**Self-propelled pallet stretch wrapper: product brief**

**Who needs it and why**
- Warehouses and small factories that wrap loads where they stand, in changing places.
- A fixed turntable forces them to carry every pallet to it. They want a battery machine that drives round the load by itself and wraps it.

**What it must do**
- Wrap loads from 800 x 800 mm upward and up to 2,400 mm high, including 800 x 1,200 mm pallets to EN 13698-1.
- Start the film within 100 mm of the floor, to tie load and pallet together.
- Travel at up to 65 m/min.
- Hold the film with an adjustable pull of up to 200 N that stays the same from full reel to empty.
- Wrap for 5 hours on one charge, and recharge overnight from a 230 V socket.
- Let one person take it to the next load, or push it away with a flat battery.

**What it must fit**
- Film reels 500 mm wide on a 76 mm core, up to 300 mm across and 20 kg.
- Indoor use on level, dry concrete.
- Size with any hand control stowed, in every steering and lifting position: 2.2 m long, 1.5 m wide and 3.1 m high at most.
- Mass without a reel: 450 kg at most.

**Safety**
- EN 415-6 for pallet wrapping machines.
- If it runs into a person or an obstacle at full speed, it must stand before anything rigid reaches them.
- It must not tip at full film pull with a full reel at the top.

**Business**
- 400 machines a year.
- Works cost under €6,000, batteries included. Buyers compare it with a turntable, so cost comes before automation that they won't use.
- Processes and suppliers are open.

## Design

**What the film does to the vehicle**

The hardest case is a full reel at the top with 200 N of film pull. The middle of the film is then 2.43 m up, so the pull tips the machine backward with 200 x 2.43 = 486 N m. The next hardest is a collision at 65 m/min, or 1.08 m/s. I expect 330 kg without a reel. For tipping I take 350 kg with the reel, and for stopping a cautious 400 kg.

**Drive at the rear, ballast at the nose**

A single driven and steered front wheel would save a differential. With the centre of mass about 200 mm ahead of the rear axle and a wheelbase of 540 mm, the front carries 350 x 9.81 x 0.2 / 0.54 = 1,270 N. The film takes 486 / 0.54 = 900 N of that away. At a friction of 0.7 the remaining 370 N pass 260 N, less than the 280 N needed, and a heavier machine would have little in hand. The film pull loads the rear wheels instead, so they drive.

The need is 200 N of film plus about 78 N of rolling resistance (2% of 400 kg). A bought transaxle of 400 W gives 38 N m, or 38 / 0.115 = 330 N, and twice that at peak. Its 1,900 rpm through 21:1 on 230 mm wheels make 65 m/min.

Against tipping, 350 kg x 9.81 x 0.2 m gives about 690 N m. Two steel bars of 80 x 150 x 300 mm at the nose supply 384 N m of it; without them the machine would fall. A wheelbase 300 mm longer would need less ballast, but would bring the length to 2.26 m.

Lithium batteries would be lighter, which is no help here. Two 12 V, 110 Ah lead batteries cost less and sit ahead of the rear axle, where their weight is useful.

**Following the load without a steering motor**

Distance sensors and a steering motor would work, but the cost aim rules them out. Instead, a rubber-tyred feeler wheel of 250 mm runs along the load on an arm bolted to the steering. A tension spring turns the steering toward the load with about 38 N m straight ahead. On a lever of 307 mm that presses the feeler on with about 125 N. When the load's side ends, the spring steers the machine round the corner. The swing is 55 degrees right and 35 left, between rubber stops, with a hydraulic damper on the inward swing.

The feeler sits 747 mm from the kingpin. An arm that put it at 1,000 mm would break the width limit. Its height is set between 135 and 225 mm, so at its lowest the tread runs on the pallet's deck boards and not in the fork opening.

The kingpin is S355, 30 mm thick, in two 6206 bearings. Front braking of 889 N at the floor bends it with 889 x 0.188 = 167 N m, or 63 MPa.

A sensor reads the steering angle off an eccentric cam, and the control board counts corners from it. A lobe on the cam trips a switch from 44 degrees, which slows the machine to 20 m/min.

**Reaching the top with one fixed mast**

A telescopic mast would be lower when parked, but needs a second stage. A fixed one fits: 2,724 mm over its screws, and 2,804 mm over the raised carriage. The lift travels 2,100 mm between its buffers, which carries the reel from 78 to 2,678 mm at its outer edges.

The mast is two folded channels of 2.5 mm steel, 230 x 190 mm together. Film and overhang bend its foot with about 550 N m. The side walls alone (2 x 2.5 x 190² / 6 = 30,100 mm³) see 18 MPa. A ladder-shaped front ties the halves and leaves hand windows.

Carriage, trolley and reel weigh about 54 kg, or 530 N. A 150 W worm gearmotor gives 22 N m on a 28.9 mm sprocket radius, which is 760 N. The worm locks itself, so the lift needs no brake. If the 06B-1 chain breaks, a sprung pawl drops into a rack.

**Film pull that ignores the reel**

A brake on the reel itself would be cheapest. Its pull would rise more than threefold as the reel shrinks from 300 mm to its 76 mm core. Motorised stretching rollers cost two more drives. I use a separate rubber-covered roller of 80 mm with an 8 N m powder brake: 8 / 0.04 = 200 N.

Two idlers wrap the film 242 degrees round it. With about 10 N of drag from the reel, the roller needs a friction of ln(200 / 10) / 4.22 = 0.71 to hold 200 N. That is high, so the rubber must be tested with real film.

**Standing inside the bumper's give**

A loop of 1.5 mm spring steel with a rubber face slides back 50 mm and flexes. It has about 250 mm before the drawbar is met. Sensing and brake delay use 70 ms, or 76 mm. The other 174 mm ask for 1.08² / (2 x 0.174) = 3.4 m/s², or 1,350 N on 400 kg.

The transaxle's spring-applied brake gives at most 6 x 21 / 0.115 = 1,096 N, which means 290 mm. So each front wheel gets a 40 N m electromagnetic brake, together 889 N, and the rear tyres have to add only 460 N. The front brakes grip for 1 s and then let go, so that the machine can be backed off.

**Sheet and bar first, few tools**

At 400 a year, chassis, mast, carriage and brackets are laser-cut and folded steel, welded and painted. Pins, housings and rollers are turned. The hood is 4 mm ABS, vacuum formed over one tool with 3 degrees of draft; a laminated hood would take more handwork. Beyond that, only the tiller's head shell and the foam panel frame get moulds. Wheels, bearings, transaxle, gearmotor, brakes, damper, switches and motor controllers are bought.

**Cables and the stop chain**

The batteries feed a 50 A fuse, an isolator and a contactor. Emergency stop, bumper switches, the relay of the bumper's contact strip and the brake-release switch lie in series with the contactor's coil, so any of them cuts the drives without software. Only the tiller's reverse button, while held, bridges the bumper's contacts, so that the machine can creep back. A safety edge under the carriage stops its descent.

A coiled cable links mast and carriage. It is fixed 1,560 mm up, near the middle of the travel, so its 1.5 m reach is enough. Steering leads loop past the kingpin.

**Assembly and service**

The welded chassis takes ballast, steering, bumper and transaxle, then the mast. The trolley goes in from above with one end of the chain, and the chain is closed behind a window. The brake roller is built on a bench with its bearings and brake, and slides into the carriage sideways. Power plate, batteries, hood and tiller follow. For service, the tiller is latched down, three screws free the hood, and a loop in the panel cable lets it lift off.

**Check against the brief**

- Load height and film start: about 2,669 and 87 mm at the reel's edges, as the limit switches stop the lift some 9 mm short of its buffers. The height is met. The start isn't shown: film narrows as it stretches, and 26 mm of that would raise its lower edge to 100 mm. This has to be measured at full pull; if it is more, the reel must sit lower.
- Loads from 800 x 800 mm: to be tested.
- Speed: met, 65 m/min straight ahead with the carriage down; slower in corners, and up to a tenth slower as the carriage climbs.
- Film pull of 200 N: the brake's rated torque just gives it, and a panel knob sets it; from full reel to empty only the reel's small drag varies. At full speed the brake turns up to 200 x 1.08 = 216 W into heat, so its slip rating has to be checked; grip on the roller to be tested.
- Five hours: 400 W / 24 V x 5 h = 83 of 110 Ah; to be tested. A steady 280 N would take 280 / 330 x 21 A = 18 A, or 89 Ah for traction alone, so the mean draw has to be worked out over real laps, and the capacity confirmed for a five-hour discharge. The 15 A charger returns that overnight.
- Size: met. Length 1,958 mm at left lock, width about 1,285 mm with the feeler at its widest and a full reel, height 2,804 mm.
- Mass: about 330 kg by estimate. It may come nearer 380 kg, still under 450; to be weighed.
- Reel: met; the cones take the 76 mm core, and the hoop lets 300 mm past.
- Tipping: about 690 against 486 N m; to be tested.
- Stop: estimated at 240 mm on tyres with a friction of 0.5, against 250. This is tight and must be proved on the first machine. On the load's side the target is missed: the feeler's steel arm reaches out beyond the bumper there, and though it swings back when pushed, it has no switch. Nor does the bumper feel an obstacle that hangs more than 129 mm above the floor. Both need a safety scanner that looks ahead over the arm's path and the machine's full height, and stops it before contact. Its field beside the load and its price have to be worked out.
- Moving by one person: tiller and hand release are there; effort to be tested.
- EN 415-6: to be assessed.
- Cost: not costed. Passive steering, lead batteries, the brake roller and folded sheet serve it; the safety scanner weighs against it.

Weak spots: the front brakes need power, so a broken lead disables them, though it also bars the next start. Without them a stop takes at least 290 mm, so the control board also reads the 24 V behind their coils while driving, and stops the machine if they vanish. A lead that breaks in the collision itself still costs those 290 mm, 40 more than the bumper has. That stays open: the lead must be armoured, or the front brakes must grip without power. With a spring band of 2 mm, the flexed bumper would press with about 400 N at the end of a full-speed stop, which can crush a leg against a wall. The band of 1.5 mm brings it to about 400 x (1.5 / 2)³ = 170 N, to be tested and held against EN 415-6. The ballast is dead weight, which I accept.

Open points, not yet in the model that follows:
- Safety scanner: it holds up the release.
- Front brakes: an armoured lead, or brakes that grip without power; this holds up the release too.

design.py (build123d, millimetres) builds the pieces and their assembly, and ends with product, the parts list, where each made piece names the folder of its shop programs. Its other words: bodies: what moves as one, the first standing still; joins: how the copies of a body hold; joints: a tree, each at 0 in the pose drawn; stops: copies that meet at the end of a range; loops: pins that close a linkage; couples: gears, screws, belts and cables; followers: pushed along until they touch; rolls: how it runs on the floor; springs: their two ends; cables: drawn only; order: each copy with the way it comes from, and how far; show: about six seconds of the product at work; along: threaded on before the wire is fixed; carries: the load of its use; yearly: how many are made in a year; spec: the ratings, loads, sizes and flows of such a product; drives: what moves each axis; tools: tool points with their payload. Part 1 of 6:

FILE: design.py
"""Self-propelled pallet stretch wrapper, tall mast. Forward is -X, the load lies on +Y, the origin is on the floor under the rear axle."""

import math
from functools import cache

from build123d import *


SIDES = (-1, 1)  # left, right
LEAD_IN, SEAT_GRIP, SEAT_PLAY = 0.5, 0.02, 0.03  # a pressed bearing seat N7 is so much under its ring, a sliding one so much over
PITCH = {3: 0.5, 4: 0.7, 5: 0.8, 6: 1, 8: 1.25, 10: 1.5, 12: 1.75}  # ISO 261 coarse threads
CLEAR = {3: 3.4, 4: 4.5, 5: 5.5, 6: 6.6, 8: 9, 10: 11, 12: 13.5}  # ISO 273 medium holes
CUT_PLAY = 0.3  # a cut hole round a turned spigot
BUSH_HOLE, BUSH_BORE = 22, 17  # snap-in cable bushes
BUFFER_D, BUFFER_H = 30, 25  # rubber buffers
SWITCH_PITCH, SWITCH_AXIS, SWITCH_REACH, SWITCH_T, SWITCH_PRESS = 25, 58, 28, 16, 3  # roller plunger switches on their brackets
SWITCH_BRACKET_T, SWITCH_FOOT = 4, [(-12, 22), (12, 22)]  # slots in the foot set the switching point
SWITCH_NOSE = SWITCH_PITCH / 2 + SWITCH_REACH  # a switch's free tip ahead of the bracket's middle
SWITCH_ROLLER, SWITCH_STEM = 10, 11

# Chassis
DECK_LOW, DECK_T = 190, 10
DECK_TOP = DECK_LOW + DECK_T
DECK_EDGE = [(-752, 140, 20), (-450, 280, 100), (190, 280, 40), (318, 150, 20)]  # x, half width, corner radius
RAIL_Y, RAIL_T, RAIL_LOW, RAIL_X = 240, 8, 50, (-455, 205)  # RAIL_Y: the outer face
RAIL_NOTCH = (-400, 110)  # x, z: leaves a finger's room beside the feeler arm while the steering stop is squeezed
GUARD_Y, GUARD_X, GUARD_Z, GUARD_H, GUARD_T = 377, (-112, 138), 91, 50, 6
GUARD_BOLTS = (166, 188)
ARCH_T, ARCH_HALF, ARCH_Y, ARCH_TOP = 3, 100, 358, 245  # wheel arches
DECK_WINDOWS = {**{(-215, s * 110): (130, 170, 25) for s in SIDES}, (35, 0): (130, 300, 25)}  # middle: length, width, corner; air enters the hood here
CROSS_TUBE, CROSS_X = (50, 80, 3, 6), 177  # leads the mast's moment into the side rails
WEIGHT, WEIGHTS_AT, WEIGHT_SCREWS = (80, 150, 300), [(-693, s * 97) for s in SIDES], [(-22, -35), (22, 0), (-22, 35)]  # keep the front wheels down against reel and film pull

# Traction
REAR_D, REAR_W, REAR_RIM, REAR_Y = 230, 60, 164, 292  # REAR_Y: the wheel's inner face
HALF_SHAFT_D, REAR_HUB_W, REAR_KEY = 25, 54, (8, 7, 40, 4)  # key DIN 6885: width, height, length, depth in the shaft
MOUNT_Y, MOUNT_X, MOUNT_T, MOTOR_X = 185, 44, 10, -120  # transaxle
AXLE_BOLTS = [(i * MOUNT_X, s * MOUNT_Y) for s in SIDES for i in SIDES]
BRAKE_END, RELEASE_T, RELEASE_R, RELEASE_LEAN, RELEASE_SWING, RELEASE_REACH = 218, 8, 48, 50, 30, 115  # the hand release of its brake
RELEASE_ROD = 12
RELEASE_SLOT = ((-170, -124), (134, 172))  # x, z

# Steering: drawn with the wheels straight, about the kingpin
KINGPIN_X, STEER_RIGHT, STEER_LEFT = -540, 55, 35
FRONT_D, FRONT_W, FRONT_RIM, FRONT_Y = 180, 50, 134, 170
FIRST_SPOKE = 15
AXLE_D = 28
WHEEL_BEARING, KING_BEARING = (20, 28.6, 47, 14), (30, 40, 62, 16)  # 6204, 6206: bore, inner ring, outside, width
ROLLER_BEARING, GUIDE_BEARING = (15, 21.4, 35, 11), (12, 17.1, 28, 8)  # 6202, 6001
WASHER_T = 3
CHEEK_GAP, CHEEK_T, CHEEK_LOW = 32, 6, 58
STEER_PLATE_LOW, STEER_PLATE_T, STEER_BUSH = 130, 8, (-42, 38)
STEER_PLATE_TOP = STEER_PLATE_LOW + STEER_PLATE_T
HOUSING_D, HOUSING_H, HOUSING_FLANGE, HOUSING_FLANGE_T, HOUSING_PCD = 76, 70, 110, 10, 94
HOUSING_LOW = DECK_LOW - HOUSING_FLANGE_T
KING_COLLAR, KING_RING_H = 38, 5
CAM_D, CAM_T, CAM_THROW, CAM_SCREWS = 70, 6, 8, [(0, -8), (0, 8)]
LOBE_D, LOBE_AT = 20, 29  # trips the lock switch from 44 degrees; a load's corner takes 32
SENSOR_GAP = 1  # between steering sensor and cam at right lock, 4.4 straight ahead; the smallest load's corner makes 0.5 of it
CAM_LOW = HOUSING_LOW + HOUSING_H + KING_RING_H
POST_D, POST_SPIGOT, POST_TOP, STOP_R, STOP_Z, STOP_LUG_T = 22, 18, 186, 70, 172, 10
SPRING_R, SPRING_ANGLE, SPRING_HEADING, SPRING_Z = 100, 70, -30, 162
STEER_SPRING = dict(wire=4.5, outer=38, active_coils=44, free_length=270, fitted_length=338, ends="hooks")
EYE_D, EYE_REACH, ANCHOR_T, SPRING_BRACKET_T = 18, 40, 8, 5
DAMPER_R, DAMPER_ANGLE, DAMPER_HEADING, DAMPER_Z = 80, 65, -32, 112  # of the spring's 50 J from left lock, the damper leaves 2 J to the stop
DAMPER_L, DAMPER_D, DAMPER_CASE, DAMPER_ROD, DAMPER_EYE = 300, 28, (20, 225), (10, 225), (24, 12, 12)  # 300 to 413 between its eyes; eye: outside, bore, width
DAMPER_COLLAR, DAMPER_PIVOT_LOW = 22, -DAMPER_EYE[2] / 2 - 0.3

# Front wheel brakes: drawn from a wheel's inner face, Z outward
MAGNET_D, MAGNET_BORE, MAGNET_L, MAGNET_PCD, MAGNET_THREAD = 125, 62, 24, 95, 10
MAGNET_SOCKET = (12, 22, 16)  # on the rim: out, wide, along the axle
ARMATURE_T, ARMATURE_BORE, ARMATURE_PCD, ARMATURE_LEAF = 7.5, 70, 95, (110, 80, 1.5)  # its leaf spring: outside, bore, height
WHEEL_BOSS_D, WHEEL_THREAD = 14, 13  # the bosses that take the armature
AIR_GAP = 0.3  # set with a feeler gauge by sliding the carrier on its key
CARRIER_HUB, CARRIER_FLANGE, CARRIER_PILOT = (54, 19), (112, 8), (MAGNET_BORE - 0.1, 3)  # diameter, length
CARRIER_KEY, CARRIER_SET_L = (8, 7, 25, 4), 10  # key DIN 6885, and the set screw that bears on it
MAGNET_BACK = -ARMATURE_T - AIR_GAP - MAGNET_L
CARRIER_END = -CARRIER_FLANGE[1] - CARRIER_HUB[1]
CARRIER_KEY_Z, CARRIER_SET_Z = (CARRIER_END + CARRIER_PILOT[1]) / 2, CARRIER_END + CARRIER_HUB[1] / 2
AXLE_KEY_Y = FRONT_Y + MAGNET_BACK + CARRIER_KEY_Z
BRAKE_LEAD_X, BRAKE_CLIP_Y = -82, (-55, 95)  # the lead between the two coils crosses the steering plate

# Feeler, on the side toward the load
ARM_X, ARM_HEADING, ARM_TUBE = -125, 105, (40, 30, 2.5, 5)  # tube: width, height, wall, corner
ARM_START, ARM_RUNS, ARM_CRANK, ARM_BEND_R, ARM_BOLTS = -25, (405, 185, 45), 40, 90, (0, 50, 100)
ARM_END = ARM_START + ARM_RUNS[0] + 2 * ARM_BEND_R * math.sin(math.radians(ARM_CRANK)) + ARM_RUNS[1] * math.cos(math.radians(ARM_CRANK)) + ARM_RUNS[2]
ARM_RISE = 2 * ARM_BEND_R * (1 - math.cos(math.radians(ARM_CRANK))) + ARM_RUNS[1] * math.sin(math.radians(ARM_CRANK))
CLAMP_SIZE, CLAMP_BORE_X, STEM_D, ARM_SLEEVE_D = (50, 50, 60), 22, 25, 15
CLAMP_Z = STEER_PLATE_TOP + ARM_TUBE[1] / 2 + round(ARM_RISE)
FEELER_D, FEELER_W, FEELER_RIM, FEELER_Z, FEELER_RISE = 250, 70, 150, 135, 90  # at its lowest the tread runs on the deck of an EN 13698-1 pallet
STEM_LOW, STEM_TOP = FEELER_Z - FRONT_W / 2, CLAMP_Z + CLAMP_SIZE[2] / 2

# Tiller: drawn about its pin
PIVOT_X, PIVOT_Z, PIVOT_D, TILLER_FOLD = -344, 115, 12, 70
UPRIGHT_TUBE, UPRIGHT_SPAN = (40, 25, 2, 3), (-55, 442)
BAR_TUBE, BAR_SLOPE, BAR_LENGTH, BAR_PAST = (25, 25, 2, 3), 39, 474, 20
SLEEVE_D, STOP_BAR_D, STOP_BAR_DROP = 20, 12, 40
PARK_RISE, PARK_BUFFER_H, PARK_BLOCK = 118, 15, (32, 10)  # the buffer that the tiller parks on, above the pin; its block: height, thickness
PARK_X = PIVOT_X + UPRIGHT_TUBE[0] / 2 + PARK_BUFFER_H
INDEX_AT, INDEX_PIN, INDEX_STROKE, INDEX_BODY = (PIVOT_X + 25, PIVOT_Z - 39), 6, 9, 18  # the plunger that holds the tiller down while the hood is lifted
CROSSBAR_D, CROSSBAR_WALL, CROSSBAR_L, GRIP_D = 20, 2, 340, 28
HEAD_X, HEAD_H, HEAD_HALF, HEAD_WALL, HEAD_DRAFT = (-88, 62), 46, 26, 2.5, 2
HEAD_SCREW_X, HEAD_BUTTON_X, HEAD_BUTTON_D, HEAD_BOSS_D = -62, 41, 16, 8
LEAD_HOLE, LEAD_OUT_Z, LEAD_IN_X = 16, 90, -36  # the tiller lead's way
LUG_HOLE, LUG_TIP, LUG_T, HOOK_SEAT = 18, 25, 4, 1.7  # HOOK_SEAT: the wire lies so far off the middle of the hole
TILLER_ARM = 50  # on this arm the spring only just outweighs the tiller, which comes home with 2 J
TILLER_SPRING = dict(wire=2.2, outer=22, active_coils=25, free_length=96, fitted_length=106, ends="hooks")
TILLER_SPRING_X = PIVOT_X + UPRIGHT_TUBE[0] / 2 + TILLER_ARM + HOOK_SEAT
TILLER_SPRING_Z = STEER_PLATE_TOP + LUG_HOLE
TILLER_SENSOR_Z = PIVOT_Z - 38

# Bumper
BUMPER_CENTRE, BUMPER_END, BUMPER_R, BUMPER_Z, BUMPER_TRAVEL = -780, -175, 405, 77, 50
RUBBER = (24, 104, 5, 10)  # hollow profile: thickness, height, wall, corner
STRIP, STRIP_DROP = (12, 19), 12  # contact strip in the rubber, which feels a push from any side: thickness, height
BAND_T, BAND_H = 1.5, 84  # spring strip: beyond the guides' travel the loop itself gives while the robot brakes
BAND_R = BUMPER_R - RUBBER[0] - BAND_T  # inside
BUMPER_SCREW_X, BUMPER_SCREW_ANGLE, BUMPER_SCREW_RISE, FERRULE_D = (-228, -715), 22, 6, 11
SLIDER_X, SLIDER_L, SLIDER_T, SLIDER_Z = -290, 200, 5, (48, 124)
ROD_Y, ROD_Z, ROD_D, ROD_BUSH = 285, 72, 16, (24, 30)  # ball bushing KH1630: outside, length
ROD_PAIR = (0, 50)  # two rods a side, so that a slider can't roll
BUSH_SLEEVE_D, BUSH_PROUD, SPRING_WASHER = 32, 1, (30, 17, 3)
SPRING_SEAT = ROD_BUSH[1] + SPRING_WASHER[2]
ROD_L = SLIDER_L + 2 * BUSH_PROUD + BUMPER_TRAVEL
ROD_FRONT = SLIDER_X - SLIDER_L / 2 - BUSH_PROUD
GUIDE_T, GUIDE_H, GUIDE_BOLTS = 5, 44, (-95, 95)
BUMPER_SPRING = dict(wire=1.6, outer=23, active_coils=15, free_length=158, fitted_length=110, ends="closed")
RAMP_LAND, RAMP_RUN, RAMP_ANGLE, RAMP_Z, RAMP_T = BUMPER_TRAVEL + 8, 16, 30, (96, 118), 8  # the cam that forces a bumper switch open
RAMP_X = SLIDER_X - SLIDER_L / 2 + SLIDER_T

# Mast: drawn about the middle of its front face
MAST_X, MAST_DEPTH, MAST_HALF, MAST_TOP, MAST_T = 125, 190, 115, 2720, 2.5
MAST_SEAM, MAST_WEB_HALF = 76, 100
RUNGS, RUNG_H, WINDOW_HALF, WINDOW_LOW = range(910, 2611, 340), 50, 72, 400  # hand windows in the mast's front
COVER_LOW, COVER_T, COVER_GAP, COVER_SCREWS = 790, 2, 1, [(s * 57, z) for z in (RUNGS[0], *RUNGS[1::2]) for s in SIDES]
MAST_SLOT = 25  # half the slot in the rear face
FOOT_T, CAP_T, MAST_FRONT_T = 8, 10, 2
MAST_LOW, CAP_LOW = DECK_TOP + FOOT_T, MAST_TOP - CAP_T
MAST_L = CAP_LOW - MAST_LOW
MAST_BOLTS = [(x, s * 140) for s in SIDES for x in (12, 92, 172)]
CAP_LUG = (24, 26, 8)
GLAND_X, GLAND_Z, GLAND_L = 22, 1560, 22
COIL_D, COIL_CORD, COIL_TURNS, COIL_TAIL = 26, 7, 38, 45
MAST_BUSH = (28, 440)  # x, z in the left wall, under the hood

# Lift
LIFT_TRAVEL = 2100
GUIDE_D, GUIDE_W, GUIDE_PLAY, GUIDE_STAND, ECCENTRIC = 40, 12, 0.2, 7, 1  # guide rollers
ADJUSTER = (14, 10)  # an eccentric's hexagon: flats, height
TRACK, TRACK_GAP = (5, 25), 42  # flat bar on edge inside each mast half, welded against a gauge bar
TROLLEY_X = MAST_DEPTH - MAST_T - TRACK_GAP / 2
TRACK_X = TROLLEY_X - (TRACK_GAP + TRACK[0]) / 2
TRACK_LOW, TRACK_TOP = MAST_LOW + 5, CAP_LOW - 1
CAP_SCREWS = [(x, s * 98) for s in SIDES for x in (20, TRACK_X - (TRACK[0] + CAP_LUG[0]) / 2)]  # the rear lugs are welded to wall and track, so the cap ties the halves where the side rollers push
ROLLER_SHIFT = (TRACK_GAP - GUIDE_D) / 2 - GUIDE_PLAY  # the overhang keeps the upper rollers on the rear wall and the lower ones on the tracks
TROLLEY_T, TROLLEY_HALF, TROLLEY_LOW = 20, 84, DECK_TOP + BUFFER_H
TROLLEY_H = CAP_LOW - BUFFER_H - LIFT_TRAVEL - TROLLEY_LOW
TROLLEY_Z = TROLLEY_LOW + TROLLEY_H / 2
MAIN_ROLLER_Z, SIDE_ROLLER_Z, LIFT_BUFFER_Y = 158, 108, 62
SIDE_ROLLER_Y = MAST_HALF - MAST_T - TRACK[1] - GUIDE_PLAY - GUIDE_D / 2
NECK, NECK_BOLTS = (20, 40, 240), (-96, -32, 32, 96)
CHAIN_PITCH, SPROCKET_TEETH, CHAIN_W, CHAIN_H, TOOTH_W = 9.525, 19, 12, 8, 5.2  # ISO 606 06B-1
PITCH_R = CHAIN_PITCH / 2 / math.sin(math.pi / SPROCKET_TEETH)
CHAIN_X, DRIVE_Z, CHAIN_SPAN = 40, 315, 243.5 * CHAIN_PITCH  # 506 links
MOTOR_PLATE, MOTOR_PLATE_T, MOTOR_PILOT, MOTOR_FLANGE_T = 144, 8, 70, 8
MOTOR_BOLTS = [(i * 60, j * 60) for i in SIDES for j in SIDES]
WORM_AT = (30, 52)  # beside the output shaft, behind the flange
LIFT_SHAFT_D, LIFT_KEY, SPROCKET_HUB = 18, (6, 6, 18, 3.5), 25  # key DIN 6885
MOTOR_FACE = MAST_T - MOTOR_PLATE_T
SPROCKET_SEAT = CHAIN_X - MOTOR_FACE + TOOTH_W / 2 - SPROCKET_HUB  # from the gearmotor's flange
SCREEN_X, SCREEN_T, SCREEN_HALF, SCREEN_H, SCREEN_SCREWS = 57, 2, 42, 168, [(74, s * 14) for s in SIDES]  # sprocket guard
TENSIONER_T, TENSIONER_DROP, TENSION_SCREWS = 20, 58, [(CHAIN_X + s * 18, 0) for s in SIDES]

# Chain-break catch, drawn in the chain's plane at the trolley's middle: X across the mast, Y up, Z to the rear
CATCH_STOP_X, NIB_X, CATCH_X, CATCH_TOE = 45, 63, 80, (93, -56)  # stop screw, spring, pivot; the pawl's tip
CHAIN_PIN, INNER_LINK_W, LINK_PLATE_T, LINK_CLIP_T = 3.28, 8.53, 1, 0.6  # ISO 606 06B-1
LINK_LUG, LINK_HOLE_OUT, LINK_HOLE = 13.5, 9.5, 3.5  # the straight lugs of its attachment links: tip and holes from the chain's line, hole
LINKS_Y = (-2 * CHAIN_PITCH, 0)  # the lower pin of each; an inner link lies between the two
LINK_BOLTS = [(PITCH_R + LINK_HOLE_OUT, y + k * CHAIN_PITCH) for y in LINKS_Y for k in range(2)]
TONGUE_T, TONGUE_HOLE, TONGUE_X, TONGUE_Y = 8.7, 3.2, (PITCH_R + 5.8, PITCH_R + LINK_LUG + 1), (-24, 13)  # the lever's nose, between outer plates that ISO 606 06B-1 sets 8.66 apart
CATCH_T, CATCH_HALF, CATCH_PIVOT_D, CATCH_HUB, CATCH_STAND = 12, 18, 12, 11, 14
CHAIN_ARM_T, CHAIN_ARM_X, CATCH_LUG_T, CATCH_STOP_L = 8, 20, 8, 45
CATCH_SPRING = dict(wire=2, outer=20, active_coils=4, free_length=39, fitted_length=26, ends="closed")
CATCH_LUG_Y = CATCH_HALF + CATCH_SPRING["fitted_length"]
RACK_TIP, RACK_ROOT, RACK_PITCH, RACK_T = 97, 105, 20, 8
CATCH_REACH = math.hypot(CATCH_TOE[0] - CATCH_X, CATCH_TOE[1])
CATCH_SWING = math.degrees(math.asin((RACK_ROOT - CATCH_X) / CATCH_REACH) - math.asin((CATCH_TOE[0] - CATCH_X) / CATCH_REACH))

# Film carriage: drawn about the foot of its mounting face
CARRIAGE_X = MAST_X + TROLLEY_X + TROLLEY_T / 2 + NECK[0]
BASE_LOW, BASE_T, BACK_T, FRAME_T, SHELF_LOW, HOOP_TOP = 60, 6, 5, 4, 594, 704
BASE_TOP, SHELF_TOP = BASE_LOW + BASE_T, SHELF_LOW + FRAME_T
HOOP_L, HOOP_Y, BACK_Y = 323, (-125, 5), (-108, 40)
SPINDLE_AT, ROLLER_AT = (102, -262), (198, -62)
IDLERS_AT = [(120, -62), (140, -13)]  # they lay the film 242 degrees round the brake roller
ROLLER_D, ROLLER_TUBE, ROLLER_WALL, ROLLER_LOW, ROLLER_L = 80, 70, 2, 78, 505
DISC_LIP, DISC_T, DISC_BORE = 3, 12, 18
BRAKE_D, BRAKE_H, BRAKE_LOW = 100, 54, 634
BRAKE_BORE, BRAKE_KEY, BRAKE_PILOT = 11, (4, 4, 28, 2.5), 40  # key DIN 6885
BRAKE_FLANGE_T, BRAKE_SPACER, BRAKE_PCD = 5, 25, 114  # the brake's square flange is screwed down from above, on four spacers
BRAKE_KEY_Z = BRAKE_LOW + 25
UPPER_SPIGOT, UPPER_FLANGE, UPPER_SCREWS, SHELF_SLOT = 70, (126, BRAKE_LOW - BRAKE_SPACER - SHELF_TOP), 96, 60  # the brake roller goes in sideways through the slot, with its bearings and brake on
LOWER_SPIGOT, LOWER_PCD, LOWER_FLANGE_T = 84, 100, 8
UPPER_BEARING_Z, LOWER_BEARING_Z = SHELF_LOW + 1, BASE_LOW
IDLER_D, IDLER_WALL, IDLER_GAP = 40, 4, 10
SPINDLE_POST, SPINDLE_TUBE, SPINDLE_WALL, SPINDLE_SEAT, SPINDLE_TOP = 25, 65, 3, 60, 566
CONE_D, CONE_SPIGOT_L, DRAG_T, SPINDLE_SPAN = 74, 20, 2, (112, 532)  # the cones centre a 76 mm film core
DRAG_SPRING = dict(wire=2.5, outer=32, active_coils=3, free_length=35, fitted_length=21, ends="closed")  # its 72 N on two bronze washers hold the film back with 10 N, however empty the reel
DRAG_SEAT, DRAG_WELL = SPINDLE_TOP + 1 - DRAG_SPRING["fitted_length"], 37
CORE_PLUNGER, CORE_PLUNGER_Z = (10, 19, 6, 2), 22  # thread, length, ball, stroke: three of them turn the spindle with the reel's core
EAR_AT, EYE_AT, EYE_TURN, JUNCTION_AT = (-131, 672), (175, 65), 30, (78, 35)  # cable gland
EDGE, EDGE_BUSH, EDGE_LEAD_Y = (12, 25), (27, 8), 26  # safety edge under the base: width, height; the way of its lead

# Hood
HOOD_NOSE, HOOD_BREAK, HOOD_REAR, HOOD_HALF, NOSE_HALF = -766, -435, 194, 376, 187
HOOD_RIM, HOOD_TOP, NOSE_RIM, NOSE_TOP, HOOD_STEP, SLOPE_END = 210, 815, 250, 528, -623, -396
HOOD_WALL, HOOD_CORNER, HOOD_FLANK_R, HOOD_BROW_R, HOOD_EDGE_R = 4, 45, 300, 120, 38
HOOD_DRAFT = 3  # frees the hood from its raised tool
HOOD_GAP = 7  # round the mast: warm air and charging gas leave here
HOOD_SCREW_Z, HOOD_SCREW_Y, SEAT_T, HOOD_BRACKET_T = 306, 186, 3, 8
INLET_AT, INLET_WINDOW = (244, 275), (46, 38, 9)  # the charger's IEC 60320 C14 inlet
HANDHOLDS, HANDHOLD = [(s * 240, 700) for s in SIDES], (100, 32)  # y, z in the rear wall
ISOLATOR_AT, ISOLATOR, ISOLATOR_NOTCH = (150, -242), (44, 60, 64), (60, 60)  # the battery isolator's handle stands out through the rear wall

# Under the hood
BATTERY, BATTERY_X, BATTERY_Y, POLE_H, POLE_X, POLE_IN = (345, 175, 268), -470, 141.5, 22, 135, 50  # on both sides of the kingpin
TRAY, TRAY_T, TIE_Y, CLAMP_TUBE = (358, 188, 30), 3, 244, (30, 20, 2, 3)
LINER_H = 20  # sponge strip round a tray, which takes up the 2 mm that battery cases differ by
BATTERY_TOP = DECK_TOP + TRAY_T + BATTERY[2]
PLATE_X, PLATE_T, PLATE_HALF, PLATE_FLANGE, PLATE_BOLTS = -76, 5, 220, 44, (-140, 0, 140)  # PLATE_X: its rear face
PLATE_TOP = HOOD_TOP - HOOD_WALL - BUFFER_H
PLATE_BOLT_X = -PLATE_T - 26
PLATE_SEATS = [(PLATE_BOLT_X, s * 190) for s in SIDES]
UNITS = {  # y, z, width
    "traction": (115, 400, 150), "lift": (115, 620, 110), "contactor": (-45, 560, 60), "fuse": (-155, 560, 70),
    "terminals": (-105, 300, 170), "sounder": (-155, 700, 50), "branches": (-45, 700, 60), "relay": (165, 275, 50), "timer": (50, 284, 40),
}
TIMER, TIMER_PEG, TIMER_PEGS = (22.5, 36, 44), (5, 4), [(0, s * 11) for s in SIDES]  # the brake timer's case, and the pegs that locate it
EAR_T, EAR_OUT = 3, 7  # the units' fixing ears
PLATE_BUSHES = [(s * 138, BATTERY_TOP + 14) for s in SIDES]
LOOM_D, LOOM_Y, LOOM_CLAMP_Z, LOOM_CLAMP_OUT, LOOM_PILLAR = 12, -98, (470, 735), 16, 40  # two clamps lead the panel loom up the power plate, above its other cables
LOOM_H, LOOM_SCREWS = LOOM_PILLAR + 2 + LOOM_D / 2, [(LOOM_Y + LOOM_CLAMP_OUT, z) for z in LOOM_CLAMP_Z]
LANES, CLIP_X, CLIP_H, RISER_X, RISER_Y = (231, 253), -200, 5.5, 75, -86  # cable runs on the deck and up the mast
DECK_BUSHES = [(PLATE_X + 24, 110), (-608, 30), *[(-320, s * LANES[1]) for s in SIDES]]  # motor, tiller, bumper switches
CHARGER_X, CHARGER_SCREWS, EARTH_AT = (-20, HOOD_REAR - 16), [(x, 205) for x in (0, 85)], (80, 170)

# Control box: drawn about the middle of its front rim, Z out of the panel
BOX_AT, BOX, BOX_R, BOX_T, BOX_FLANGE_T = (-163, -180, 964), (390, 268, 230), 24, 1.5, 4
BEZEL, BEZEL_R, BEZEL_SPAN, BEZEL_EDGE = (412, 292), 36, (-12, 24), 12
PANEL, PANEL_T, PANEL_SCREWS = (322, 214), 2, [(i * 150, j * 96) for i in SIDES for j in SIDES]
CONTROL_PITCH, CONTROL_RISE, BUTTON_HOLE, POT_HOLE = 66, 8, 22.5, 10.2  # holes IEC 60947-5-1 D22
GRID = [[((column - 1.5) * CONTROL_PITCH, (1 - row) * CONTROL_PITCH + CONTROL_RISE) for column in range(4)] for row in range(3)]
POTS = [*GRID[0], GRID[1][2]]
BUTTONS = {"start": GRID[1][0], "stop": GRID[1][1], "mode": GRID[1][3], "key": GRID[2][0], "reset": GRID[2][1], "emergency": GRID[2][2]}
BOX_FEET, LOOM_AT = [(i * 145, z) for i in SIDES for z in (-50, -190)], (145, -120)
SOCKET_D, SOCKET_L, PLUG_D, PLUG_SPAN, ROOF_HOLE = 29, 20, 36, (-80, -9), 40  # the loom's connector in the floor of the box
BOX_FOOT_H = BOX_AT[2] - BOX[1] / 2 - HOOD_TOP
BOARD, BOARD_HOLES, STANDOFF_H = (160, 100, 1.6), [(x, j * 45) for x in (-75, 0, 75) for j in SIDES], 10
LOOM_PLUG, POT_PLUGS = (68, 0), [(-64 + 13 * k, 40) for k in range(len(POTS))]
BUTTON_PLUGS = {name: (x, -40) for name, x in dict(start=-64, reset=-54, stop=-44, mode=-32, emergency=52, key=63).items()}

UP = (Align.CENTER, Align.CENTER, Align.MIN)
CUT = Mode.SUBTRACT


# Sketches and features that many pieces share


def polar(radius, angle):
    return radius * math.cos(math.radians(angle)), radius * math.sin(math.radians(angle))


def circle_of(diameter, count, first=0):
    return [polar(diameter / 2, first + k * 360 / count) for k in range(count)]


def outline(*corners):
    """A sketch through corners (x, y), or (x, y, radius) where rounded."""
    with BuildSketch(mode=Mode.PRIVATE) as sketch:
        Polygon(*[corner[:2] for corner in corners], align=None)
        for x, y, radius in (corner for corner in corners if len(corner) == 3):
            fillet(sketch.vertices().sort_by_distance((x, y, 0))[0], radius)
    return sketch.sketch


def folded(thickness, radius, *line):
    """The section of a sheet folded along this middle line, with that inside radius."""
    points = [Vector(*point) for point in line]
    ways = [(b - a).normalized() for a, b in zip(points, points[1:])]
    faces = {side: [] for side in SIDES}
    for point, before, after in zip(points, [ways[0], *ways], [*ways, ways[-1]]):
        mitre = Vector(0, 0, 1).cross(before + after) / (1 + before.dot(after))
        turn = before.cross(after).Z
        for side in SIDES:
            corner = point + mitre * (side * thickness / 2)
            faces[side].append((corner.X, corner.Y, radius + thickness * (side * turn < 0)) if abs(turn) > 1e-6 else (corner.X, corner.Y))
    return outline(*faces[-1], *faces[1][::-1])


def box_section(width, height, wall, corner):
    with BuildSketch(mode=Mode.PRIVATE) as sketch:
        RectangleRounded(width, height, corner)
        RectangleRounded(width - 2 * wall, height - 2 * wall, corner - wall, mode=CUT)
    return sketch.sketch


def turned(start, *steps, lead=LEAD_IN):
    """Adds a round body along Z from start, by steps (diameter, up to z), with a lead-in on each outer corner."""
    points, radii = [(0, start)], [0, *(d / 2 for d, _ in steps), 0]
    for before, r, after, (_, end) in zip(radii, radii[1:], radii[2:], steps):
        first, last = (min(lead, max(r - other, 0)) for other in (before, after))
        points += [(r - first, start), (r, start + first), (r, end - last), (r - last, end)]
        start = end
    revolve(Plane.XZ * outline(*dict.fromkeys(points), (0, start)), Axis.Z)


def bored(start, *steps, lead=LEAD_IN):
    """Cuts a through bore along Z from start, by steps (diameter, up to z), with a lead-in at both mouths."""
    points = [(0, start), (steps[0][0] / 2 + lead, start)]
    start += lead
    for d, end in steps:
        points += [(d / 2, start), (d / 2, end)]
        start = end
    points[-1:] = [(d / 2, end - lead), (d / 2 + lead, end), (0, end)]
    revolve(Plane.XZ * outline(*dict.fromkeys(points)), Axis.Z, mode=CUT)


def tapped(size, depth, mouth, along):
    """Cuts a blind tapped hole, with its core hole three pitches deeper."""
    core, drilled = (size - PITCH[size]) / 2, depth + 3 * PITCH[size]
    plane = Plane(mouth, z_dir=along)
    section = outline((0, 0), (size / 2, 0), (size / 2, depth), (core, depth), (core, drilled), (0, drilled + core * math.tan(math.radians(31))))
    revolve(plane.location * (Plane.XZ * section), Axis(mouth, along), mode=CUT)


def block(x, y, z, mode=Mode.ADD, corner=0):
    """A block between two values on each axis, its upright edges rounded by corner."""
    sketch = outline(*[(a, b, corner) if corner else (a, b) for a, b in ((x[0], y[0]), (x[1], y[0]), (x[1], y[1]), (x[0], y[1]))])
    extrude(Pos(0, 0, min(z)) * sketch, abs(z[1] - z[0]), dir=(0, 0, 1), mode=mode)


def rounds(d, span, spots=((0, 0),), plane=Plane.XY, mode=Mode.ADD):
    """Cylinders on spots of a plane, between two heights above it."""
    with Locations(*[plane.location * Pos(u, v, min(span)) for u, v in spots]):
        Cylinder(d / 2, abs(span[1] - span[0]), align=UP, mode=mode)


def holes(d, span, spots=((0, 0),), plane=Plane.XY):
    rounds(d, span, spots, plane, CUT)


def hexagon(flats, span, mode=Mode.ADD):
    extrude(Pos(0, 0, span[0]) * outline(*circle_of(flats / math.cos(math.pi / 6), 6)), span[1] - span[0], dir=(0, 0, 1), mode=mode)


def keyseat(shaft, key, z):
    """Cuts a DIN 6885 seat in a shaft along Z, on its +X side."""
    width, height, length, depth = key
    with BuildSketch(Plane.YZ.offset(shaft / 2 - depth), mode=Mode.PRIVATE) as seat:
        with Locations((0, z)):
            SlotOverall(length, width, rotation=90)
    extrude(seat.sketch, height, mode=CUT)


def keyway(shaft, key, span):
    width, height, _, depth = key
    block((0, shaft / 2 + height - depth + 0.3), (-width / 2, width / 2), span, CUT)


def ring(outside, bore, height, lead=0):
    with BuildPart() as part:
        turned(0, (outside, height), lead=lead)
        bored(0, (bore, height), lead=lead)
    return part.part


def aim(origin, z, x=None):
    return Plane(origin, x_dir=x, z_dir=z).location


def spot(place, x=0, y=0, z=0):
    return [round(value, 3) for value in (place * Pos(x, y, z)).position]


def way(place, x=0, y=0, z=1):
    return [round(value, 6) for value in (place * Pos(x, y, z)).position - place.position]


# Where the groups stand

ACROSS = Plane((0, 0, 0), x_dir=(1, 0, 0), z_dir=(0, -1, 0))  # spots are (x, z), heights run toward -Y
FLIP = Rot(180, 0, 0)
KINGPIN = Pos(KINGPIN_X, 0, 0)
STEERING = KINGPIN * Rot(0, 0, -STEER_RIGHT)
TILLER = STEERING * Pos(PIVOT_X, 0, PIVOT_Z)
BAR = TILLER * Pos(0, 0, UPRIGHT_SPAN[1]) * Rot(0, -BAR_SLOPE, 0)
HEADS = [BAR * Pos(BAR_LENGTH, 0, 0) * Rot(-90 * s, 0, 0) for s in SIDES]
ARM_PLAN = Pos(ARM_X, 0, 0) * Rot(0, 0, ARM_HEADING)
ARM = STEERING * ARM_PLAN
STEM = ARM * Pos(ARM_END + CLAMP_BORE_X, 0, 0)
REAR_HUBS = [aim((0, s * REAR_Y, REAR_D / 2), (0, s, 0), (0, 0, 1)) for s in SIDES]
FRONT_HUBS = [STEERING * aim((0, s * FRONT_Y, FRONT_D / 2), (0, s, 0), (1, 0, 0)) for s in SIDES]
FEELER_HUB = STEM * Pos(0, 0, STEM_LOW + FRONT_W) * FLIP
FREE_HUBS = [*FRONT_HUBS, FEELER_HUB]
MAGNETS = [hub * Pos(0, 0, MAGNET_BACK) for hub in FRONT_HUBS]
MAGNET_SCREWS, ARMATURE_SCREWS = circle_of(MAGNET_PCD, 4, 45), circle_of(ARMATURE_PCD, 3, FIRST_SPOKE)
STEER_STOPS = [KINGPIN * Rot(0, 0, angle) * aim((s * (POST_D / 2 + BUFFER_H), -STOP_R, STOP_Z), (-s, 0, 0), (0, 0, 1)) for s, angle in zip(SIDES, (-STEER_RIGHT, STEER_LEFT))]
SPRING_LINE = aim(spot(STEERING, *polar(SPRING_R, SPRING_ANGLE), SPRING_Z), (*polar(1, SPRING_HEADING), 0), (0, 0, 1))
SPRING_EYE = SPRING_LINE * Pos(0, 0, STEER_SPRING["fitted_length"] + 1)
DAMPER_PIN = Pos(*spot(STEERING, *polar(DAMPER_R, DAMPER_ANGLE), DAMPER_Z)) * Rot(0, 0, DAMPER_HEADING)
DAMPER_FOOT = DAMPER_PIN * Pos(DAMPER_L, 0, 0) * Rot(0, 0, 180)
DAMPER_ENDS = [DAMPER_PIN, DAMPER_FOOT]
STOP_BAR_OUT = (UPRIGHT_TUBE[0] + STOP_BAR_D) / 2
STOP_BAR = spot(Pos(PIVOT_X, 0, PIVOT_Z) * Rot(0, -TILLER_FOLD, 0), STOP_BAR_OUT, 0, -STOP_BAR_DROP)[::2]
PARK = STEERING * aim((PARK_X, 0, PIVOT_Z + PARK_RISE), (-1, 0, 0), (0, 1, 0))
INDEX = STEERING * aim((INDEX_AT[0], CHEEK_GAP / 2 + CHEEK_T, INDEX_AT[1]), (0, 1, 0))
RELEASE = Pos(MOTOR_X, BRAKE_END, REAR_D / 2) * Rot(0, -RELEASE_LEAN, 0) * aim((0, 0, 0), (0, 1, 0), (0, 0, 1))
WEIGHT_BOLTS = [(x + dx, y + dy) for x, y in WEIGHTS_AT for dx, dy in WEIGHT_SCREWS]
HOUSING_BOLTS = circle_of(HOUSING_PCD, 4, 45)
BUMPER = Pos(BUMPER_CENTRE, 0, BUMPER_Z)
BUMPER_SCREWS = [aim((x - BUMPER_CENTRE, s * BUMPER_R, BUMPER_SCREW_RISE), (0, s, 0)) for x in BUMPER_SCREW_X for s in SIDES]
BUMPER_SCREWS += [aim((*polar(BUMPER_R, s * (90 + BUMPER_SCREW_ANGLE)), BUMPER_SCREW_RISE), (*polar(1, s * (90 + BUMPER_SCREW_ANGLE)), 0)) for s in SIDES]
BAND_SCREWS = [aim((2 * SLIDER_X - BUMPER_SCREW_X[0] - BUMPER_CENTRE, s * (BAND_R + BAND_T), BUMPER_SCREW_RISE), (0, s, 0)) for s in SIDES]  # under the rubber
SLIDER_ENDS = [Pos(SLIDER_X + i * (SLIDER_L / 2 + BUSH_PROUD), s * (ROD_Y + y), ROD_Z) * Rot(0, 90 * i, 0) for s in SIDES for y in ROD_PAIR for i in SIDES]
RODS = [aim((ROD_FRONT, s * (ROD_Y + y), ROD_Z), (1, 0, 0), (0, 0, 1)) for y in ROD_PAIR for s in SIDES]
SPRUNG_RODS = RODS[:2]
MAST = Pos(MAST_X, 0, 0)
TROLLEY = MAST * Pos(TROLLEY_X, 0, TROLLEY_Z)
GUIDE_SEATS = [aim((j * ROLLER_SHIFT, s * TROLLEY_HALF, j * MAIN_ROLLER_Z), (0, s, 0), (0, 0, j)) for s in SIDES for j in SIDES]
GUIDE_SEATS += [aim((-TROLLEY_T / 2, s * SIDE_ROLLER_Y, j * SIDE_ROLLER_Z), (-1, 0, 0), (0, 0, j)) for s in SIDES for j in SIDES]
GUIDES = [TROLLEY * seat for seat in GUIDE_SEATS[:4]] + [TROLLEY * seat * Pos(-ECCENTRIC, 0, 0) for seat in GUIDE_SEATS[4:]]
TOP_IDLER = MAST * aim((CHAIN_X - GUIDE_STAND - GUIDE_BEARING[3] / 2, 0, DRIVE_Z + CHAIN_SPAN), (1, 0, 0), (0, 0, 1))
STUBS = [*GUIDES, TOP_IDLER]
PLAIN_STUBS, SET_STUBS = [*GUIDES[:4], TOP_IDLER], GUIDES[4:]
STUB_TOP = GUIDE_STAND + GUIDE_BEARING[3]
STUB_ENDS = [at * (Pos(ECCENTRIC, 0, STUB_TOP + ADJUSTER[1]) if at in SET_STUBS else Pos(0, 0, STUB_TOP)) for at in STUBS]
COVER_FIXINGS = [MAST * aim((MAST_T, y, z), (-1, 0, 0)) for y, z in COVER_SCREWS]
LIFT_MOTOR = MAST * aim((MOTOR_FACE, 0, DRIVE_Z), (1, 0, 0), (0, 1, 0))
CATCH = MAST * aim((CHAIN_X, 0, TROLLEY_Z), (1, 0, 0), (0, 1, 0))
CATCH_SEAT = CATCH * aim((NIB_X, CATCH_LUG_Y, 0), (0, -1, 0), (1, 0, 0))
CATCH_STOP = CATCH * aim((CATCH_STOP_X, 0, 0), (0, 1, 0), (1, 0, 0))
LINKS, LINK_FACE = [CATCH * Pos(PITCH_R, y) for y in LINKS_Y], TONGUE_T / 2 + LINK_PLATE_T
CARRIAGE = Pos(CARRIAGE_X, 0, 0)
ROLLER, SPINDLE = CARRIAGE * Pos(*ROLLER_AT), CARRIAGE * Pos(*SPINDLE_AT)
IDLERS = [CARRIAGE * Pos(*at) for at in IDLERS_AT]
BRAKE_SCREWS = circle_of(BRAKE_PCD, 4, 45)
LOWER_CONE = SPINDLE * Pos(0, 0, SPINDLE_SPAN[0]) * FLIP
CORE_GRIPS = [aim((x, y, CORE_PLUNGER_Z), (x, y, 0)) for x, y in circle_of(CONE_D, 3)]
EYE_PLAN, JUNCTION_PLAN = Pos(*EYE_AT) * Rot(0, 0, EYE_TURN), Pos(*JUNCTION_AT)
SHELF_SCREWS = [spot(plan, s * (width / 2 + EAR_OUT))[:2] for plan, width in ((EYE_PLAN, 20), (JUNCTION_PLAN, 60)) for s in SIDES]
HOOD_LEAN = (HOOD_SCREW_Z - HOOD_RIM) * math.tan(math.radians(HOOD_DRAFT))
HOOD_TRIM = Plane(Pos(HOOD_REAR, 0, HOOD_RIM) * Rot(0, HOOD_DRAFT, 0) * Pos(0, 0, -HOOD_RIM) * Plane.YZ.location)  # the rear wall's openings are cut square to the nose
HOOD_FEET = [Pos(HOOD_NOSE + HOOD_LEAN, 0, 0) * Rot(0, 0, 180), *[Pos(HOOD_REAR - HOOD_LEAN, s * HOOD_SCREW_Y, 0) for s in SIDES]]
HOOD_SCREW = Pos(0, 0, HOOD_SCREW_Z - DECK_TOP) * Rot(0, 90 - HOOD_DRAFT, 0)  # above a bracket's foot
HOOD_SCREWS = [foot * Pos(0, 0, DECK_TOP) * HOOD_SCREW for foot in HOOD_FEET]
POWER = Pos(PLATE_X, 0, 0) * Plane.YZ.location
UNIT = {name: POWER * Pos(y, z) for name, (y, z, _) in UNITS.items()}
UNIT_SCREWS = [(y + s * (width / 2 + EAR_OUT), z) for y, z, width in UNITS.values() for s in SIDES]
BATTERIES = [Pos(BATTERY_X, s * BATTERY_Y, DECK_TOP + TRAY_T) * Rot(0, 0, 90 + 90 * s) for s in SIDES]
ISOLATOR_PLAN = Pos(*ISOLATOR_AT, DECK_TOP) * Rot(0, 0, 90)
ISOLATOR_FACE = aim((0, -ISOLATOR[1] / 2, ISOLATOR[2] / 2 + 4), (0, -1, 0), (1, 0, 0))
ISOLATOR_SCREWS = [spot(ISOLATOR_PLAN, s * (ISOLATOR[0] / 2 + EAR_OUT))[:2] for s in SIDES]
CONSOLE = Pos(*BOX_AT) * ACROSS.location
FACE = CONSOLE * Pos(0, 0, PANEL_T)
BUTTON = {name: FACE * Pos(*at) for name, at in BUTTONS.items()}
PCB = CONSOLE * Pos(0, 0, STANDOFF_H - BOX[2])
ROOF_SCREWS = [spot(CONSOLE, x, 0, z)[:2] for x, z in BOX_FEET]
ROOF_PLUG = spot(CONSOLE, LOOM_AT[0], 0, LOOM_AT[1])[:2]
BUMPER_SWITCH_X = RAMP_X + RAMP_LAND + 7  # the roller stands just off the ramp
BUMPER_SWITCH_Z = RAMP_Z[1] - SWITCH_PRESS + SWITCH_NOSE
HANDLE_X, _, HANDLE_Z = spot(RELEASE, RELEASE_R)
# Switch brackets: brake release, lower limit, upper limit, left and right bumper, steering lock, steering sensor
BRACKETS = [
    aim((HANDLE_X - RELEASE_ROD / 2 + SWITCH_PRESS - SWITCH_NOSE, RAIL_Y, HANDLE_Z - SWITCH_T / 2), (0, 1, 0), (1, 0, 0)),
    aim((MAST_X + TROLLEY_X - TROLLEY_T / 2 - 2, 0, DECK_TOP), (0, 0, 1), (0, 1, 0)),
    aim((MAST_X + TROLLEY_X - TROLLEY_T / 2 - 2, 0, CAP_LOW), (0, 0, -1), (0, -1, 0)),
    *[aim((BUMPER_SWITCH_X - SWITCH_T / 2, s * RAIL_Y, BUMPER_SWITCH_Z), (0, s, 0), (0, 0, -s)) for s in SIDES],
    Pos(KINGPIN_X - LOBE_AT - LOBE_D / 2 + SWITCH_PRESS - SWITCH_NOSE, -SWITCH_T / 2, DECK_TOP) * Rot(0, 0, 180),
    Pos(KINGPIN_X + CAM_D / 2 + CAM_THROW + SENSOR_GAP + SWITCH_NOSE, SWITCH_T / 2, DECK_TOP),
]
LYING = {s: aim((s * SWITCH_NOSE, -SWITCH_T / 2, SWITCH_AXIS), (s, 0, 0), (0, 0, -1)) for s in SIDES}
SWITCH_POSES = [LYING[s] for s in (1, 1, -1, -1, 1, -1, -1)]
PRESSED, HEAD_TURNS = (SWITCH_PRESS, SWITCH_PRESS, 0, 0, 0, SWITCH_PRESS), (0, 90, 90, 0, 0, 0)  # each roller is turned to run along its cam
*SWITCHES, STEERING_SENSOR = [bracket * pose for bracket, pose in zip(BRACKETS, SWITCH_POSES)]
ROLLER_BEARINGS = [ROLLER * Pos(0, 0, z) for z in (LOWER_BEARING_Z, UPPER_BEARING_Z)]
ROLLER_BEARINGS += [at * Pos(0, 0, z) for at in IDLERS for z in (BASE_TOP + IDLER_GAP, SHELF_LOW - IDLER_GAP - ROLLER_BEARING[3])]

GLANDS = [MAST * aim((GLAND_X, -MAST_HALF, GLAND_Z), (0, -1, 0)), CARRIAGE * aim((0, *EAR_AT), (-1, 0, 0))]
COIL_ENDS = [Vector(spot(at, z=GLAND_L + COIL_CORD)) for at in GLANDS]
COIL_L = round((COIL_ENDS[1] - COIL_ENDS[0]).length) - 2 * COIL_TAIL
COIL = aim(COIL_ENDS[0], COIL_ENDS[1] - COIL_ENDS[0], (COIL_ENDS[1] - COIL_ENDS[0]).cross(Vector(1, 0, 0))) * Pos(0, 0, COIL_TAIL)
BUSHES = [*[Pos(x, y, DECK_TOP) for x, y in DECK_BUSHES], *[POWER * Pos(y, z) for y, z in PLATE_BUSHES], MAST * aim((MAST_BUSH[0], -MAST_HALF, MAST_BUSH[1]), (0, -1, 0))]
BUSHES += [STEERING * Pos(*STEER_BUSH, STEER_PLATE_TOP), *[CARRIAGE * Pos(*EDGE_BUSH, z) for z in (BASE_TOP, SHELF_TOP)]]
LOOM_SOCKET = Pos(*ROOF_PLUG, HOOD_TOP + BOX_FOOT_H + BOX_T)
CLIPS = [Pos(CLIP_X, s * y, DECK_TOP) for s in SIDES for y in LANES]
CLIPS += [MAST * aim((RISER_X, MAST_T - MAST_HALF, z), (0, 1, 0), (0, 0, 1)) for z in range(700, 2501, 450)]
CLIPS += [MAST * aim((MAST_T + MAST_FRONT_T, RISER_Y, z), (1, 0, 0), (0, 0, 1)) for z in range(700, 1401, 350)]
CLIPS += [CARRIAGE * aim((BACK_T, EDGE_LEAD_Y, z), (1, 0, 0), (0, 0, 1)) for z in (180, 470)]
CLIPS += [STEERING * Pos(BRAKE_LEAD_X, y, STEER_PLATE_TOP) * Rot(0, 0, 90) for y in BRAKE_CLIP_Y]
TILLER_BUSHES = [TILLER * aim((0, UPRIGHT_TUBE[1] / 2, LEAD_OUT_Z), (0, 1, 0)), BAR * Pos(BAR_LENGTH + LEAD_IN_X, 0, BAR_TUBE[1] / 2)]


# Chassis


@cache
def make_deck():
    through = (0, DECK_T)
    with BuildPart() as part:
        extrude(outline(*[(x, -y, r) for x, y, r in DECK_EDGE], *DECK_EDGE[::-1]), DECK_T)
        with BuildSketch():
            for middle, window in DECK_WINDOWS.items():
                with Locations(middle):
                    RectangleRounded(*window)
        extrude(amount=DECK_T, mode=CUT)
        holes(HOUSING_D + CUT_PLAY, through, [(KINGPIN_X, 0)])
        holes(CLEAR[8], through, [(KINGPIN_X + x, y) for x, y in HOUSING_BOLTS])
        holes(BUSH_HOLE, through, DECK_BUSHES)
        holes(CLEAR[8], through, WEIGHT_BOLTS)
        holes(CLEAR[12], through, [(MAST_X + x, y) for x, y in MAST_BOLTS])
        holes(5, through, [EARTH_AT])
        holes(10, through, AXLE_BOLTS)
        holes(8, through, [(MAST_X + TROLLEY_X, s * LIFT_BUFFER_Y) for s in SIDES])
        holes(8, through, [(BATTERY_X, s * TIE_Y) for s in SIDES])
        holes(8, through, [(PLATE_X + PLATE_BOLT_X, y) for y in PLATE_BOLTS])
        holes(4, through, CHARGER_SCREWS + ISOLATOR_SCREWS + [(MAST_X + x, y) for x, y in SCREEN_SCREWS])
        holes(4, through, [spot(bracket, *at)[:2] for bracket in (BRACKETS[1], *BRACKETS[5:]) for at in SWITCH_FOOT])
    return part.part


@cache
def make_side_rail():
    (front, rear), through, arch = RAIL_X, (-RAIL_T / 2, RAIL_T / 2), 30
    notch = [(RAIL_NOTCH[0], DECK_LOW), (*RAIL_NOTCH, 15), (front, RAIL_NOTCH[1], 10)]
    with BuildPart() as part:
        side = outline((front, RAIL_LOW, 10), (-arch, RAIL_LOW, 5), (-arch, REAR_D / 2 + arch, 25), (arch, REAR_D / 2 + arch, 25), (arch, RAIL_LOW, 5), (rear, RAIL_LOW, 15), (rear, DECK_LOW), *notch)
        extrude(side, RAIL_T / 2, both=True)
        holes(8, through, [(x, GUARD_Z) for x in GUARD_BOLTS])
        holes(8, through, [(ROD_FRONT + ROD_L / 2 + x, ROD_Z) for x in GUIDE_BOLTS])
        holes(4, through, [spot(bracket, *at)[::2] for bracket in (BRACKETS[0], BRACKETS[3]) for at in SWITCH_FOOT])
        block(*RELEASE_SLOT, through, CUT, corner=12)
    return part.part


@cache
def make_cross_member():
    with BuildPart() as part:
        extrude(box_section(*CROSS_TUBE), RAIL_Y - RAIL_T, both=True)
    return part.part


@cache
def make_counterweight():
    with BuildPart() as part:
        Box(*WEIGHT, align=UP)
        for x, y in WEIGHT_SCREWS:
            tapped(8, 14, (x, y, 0), (0, 0, 1))
    return part.part


@cache
def make_stop_lug():
    top, half = DECK_LOW - STOP_Z, BUFFER_D / 2 + 1
    with BuildPart() as part:  # backs a steering stop, so that its rubber is pressed along its axis
        extrude(outline((-half, -half, 14), (top, -half), (top, half), (-half, half, 14)), STOP_LUG_T)
        holes(8, (0, STOP_LUG_T))
    return part.part


@cache
def make_wheel_guard():
    (front, rear), foot = GUARD_X, RAIL_Y + GUARD_T / 2
    with BuildPart() as part:
        extrude(folded(GUARD_T, 9, (front, GUARD_Y), (rear, GUARD_Y), (rear, foot), (RAIL_X[1] - 2, foot)), GUARD_H / 2, both=True)
        fillet(part.edges().filter_by(Axis.Y).group_by(Axis.X)[0], 6)
        holes(CLEAR[8], (-RAIL_Y, -RAIL_Y - GUARD_T), [(x, 0) for x in GUARD_BOLTS], ACROSS)
    return part.part


@cache
def make_spring_anchor():
    with BuildPart() as part:
        extrude(outline((-16, -15, 8), (DECK_LOW - SPRING_Z, -25), (DECK_LOW - SPRING_Z, 25), (-16, 15, 8)), ANCHOR_T)
        holes(CLEAR[8], (0, ANCHOR_T))
    return part.part


@cache
def make_damper_lug():
    root = RAIL_T - RAIL_Y - spot(DAMPER_FOOT)[1]
    with BuildPart() as part:  # stands in from the left rail, level with the steering plate
        extrude(outline((-35, root), (35, root), (14, 16, 12), (-14, 16, 12)), STEER_PLATE_T)
        holes(8, (0, STEER_PLATE_T))
    return part.part


@cache
def make_wheel_arch():
    t, wall, top, corner = ARCH_T, DECK_EDGE[2][1] + ARCH_T / 2, ARCH_TOP - ARCH_T / 2, 9
    with BuildPart() as part:  # parts the tyre from the cables under the hood
        extrude(Plane.YZ * folded(t, t, (wall, DECK_LOW + 4), (wall, top), (ARCH_Y, top)), ARCH_HALF - corner, both=True)
        ends = folded(t, t, (-ARCH_HALF, HOOD_RIM), (-ARCH_HALF, top), (ARCH_HALF, top), (ARCH_HALF, HOOD_RIM))
        extrude(ACROSS.offset(-ARCH_Y) * ends, ARCH_Y - wall - corner, dir=(0, -1, 0))
    return part.part


@cache
def make_hood_bracket():
    inset = HOOD_WALL + SEAT_T + HOOD_BRACKET_T / 2
    top = spot(HOOD_SCREW, -20, 0, -inset)[::2]
    heel = top[0] + (top[1] - HOOD_BRACKET_T / 2) * math.tan(math.radians(HOOD_DRAFT))
    with BuildPart() as part:
        extrude(ACROSS * folded(HOOD_BRACKET_T, 10, (heel - 42, HOOD_BRACKET_T / 2), (heel, HOOD_BRACKET_T / 2), top), 18, both=True)
        holes(8, (0, -2 * inset), plane=Plane(HOOD_SCREW))
    return part.part


@cache
def make_switch_bracket():
    t = SWITCH_BRACKET_T
    with BuildPart() as part:  # takes a switch that points either way
        extrude(Plane.YZ * folded(t, t, (32, t / 2), (t / 2, t / 2), (t / 2, SWITCH_AXIS + 20)), 22, both=True)
        holes(4, (0, -t), [(i * SWITCH_PITCH / 2, SWITCH_AXIS + j * SWITCH_PITCH / 2) for i in SIDES for j in SIDES], ACROSS)
        with BuildSketch():
            with Locations(*SWITCH_FOOT):
                SlotOverall(8, CLEAR[4])
        extrude(amount=t, mode=CUT)
    return part.part


# Steering


@cache
def make_steering_housing():
    _, _, outside, width = KING_BEARING
    with BuildPart() as part:
        turned(0, (HOUSING_FLANGE, HOUSING_FLANGE_T), (HOUSING_D, HOUSING_H))
        bored(0, (outside - SEAT_GRIP, width), (outside - 8, HOUSING_H - width), (outside - SEAT_GRIP, HOUSING_H))
        holes(8, (0, HOUSING_FLANGE_T), HOUSING_BOLTS)
    return part.part


@cache
def make_kingpin():
    top = CAM_LOW - 1 - STEER_PLATE_TOP
    with BuildPart() as part:
        turned(-STEER_PLATE_T, (KING_BEARING[0], 0), (KING_COLLAR, HOUSING_LOW - STEER_PLATE_TOP), (KING_BEARING[0], top))
        for x, y in CAM_SCREWS:
            tapped(6, 12, (x, y, top), (0, 0, -1))
    return part.part


@cache
def make_kingpin_sleeve():
    return ring(KING_COLLAR, KING_BEARING[0] + 0.5, HOUSING_H - 2 * KING_BEARING[3], LEAD_IN)


@cache
def make_kingpin_ring():
    return ring(KING_COLLAR, KING_BEARING[0] + 0.5, KING_RING_H, LEAD_IN)


@cache
def make_corner_cam():
    root = (LOBE_AT + LOBE_D) * math.tan(math.radians(30))
    with BuildPart() as part:  # an eccentric end plate: its edge nears the steering sensor as the steering swings in, and its lobe presses the lock switch
        with BuildSketch() as sketch:
            with Locations(polar(CAM_THROW, STEER_RIGHT)):
                Circle(CAM_D / 2)
            add(Rot(0, 0, STEER_RIGHT) * outline((-LOBE_AT - LOBE_D, 0, LOBE_D / 2), (0, -root), (0, root)))
        extrude(sketch.sketch, CAM_T)
        holes(CLEAR[6], (0, CAM_T), CAM_SCREWS)
    return part.part
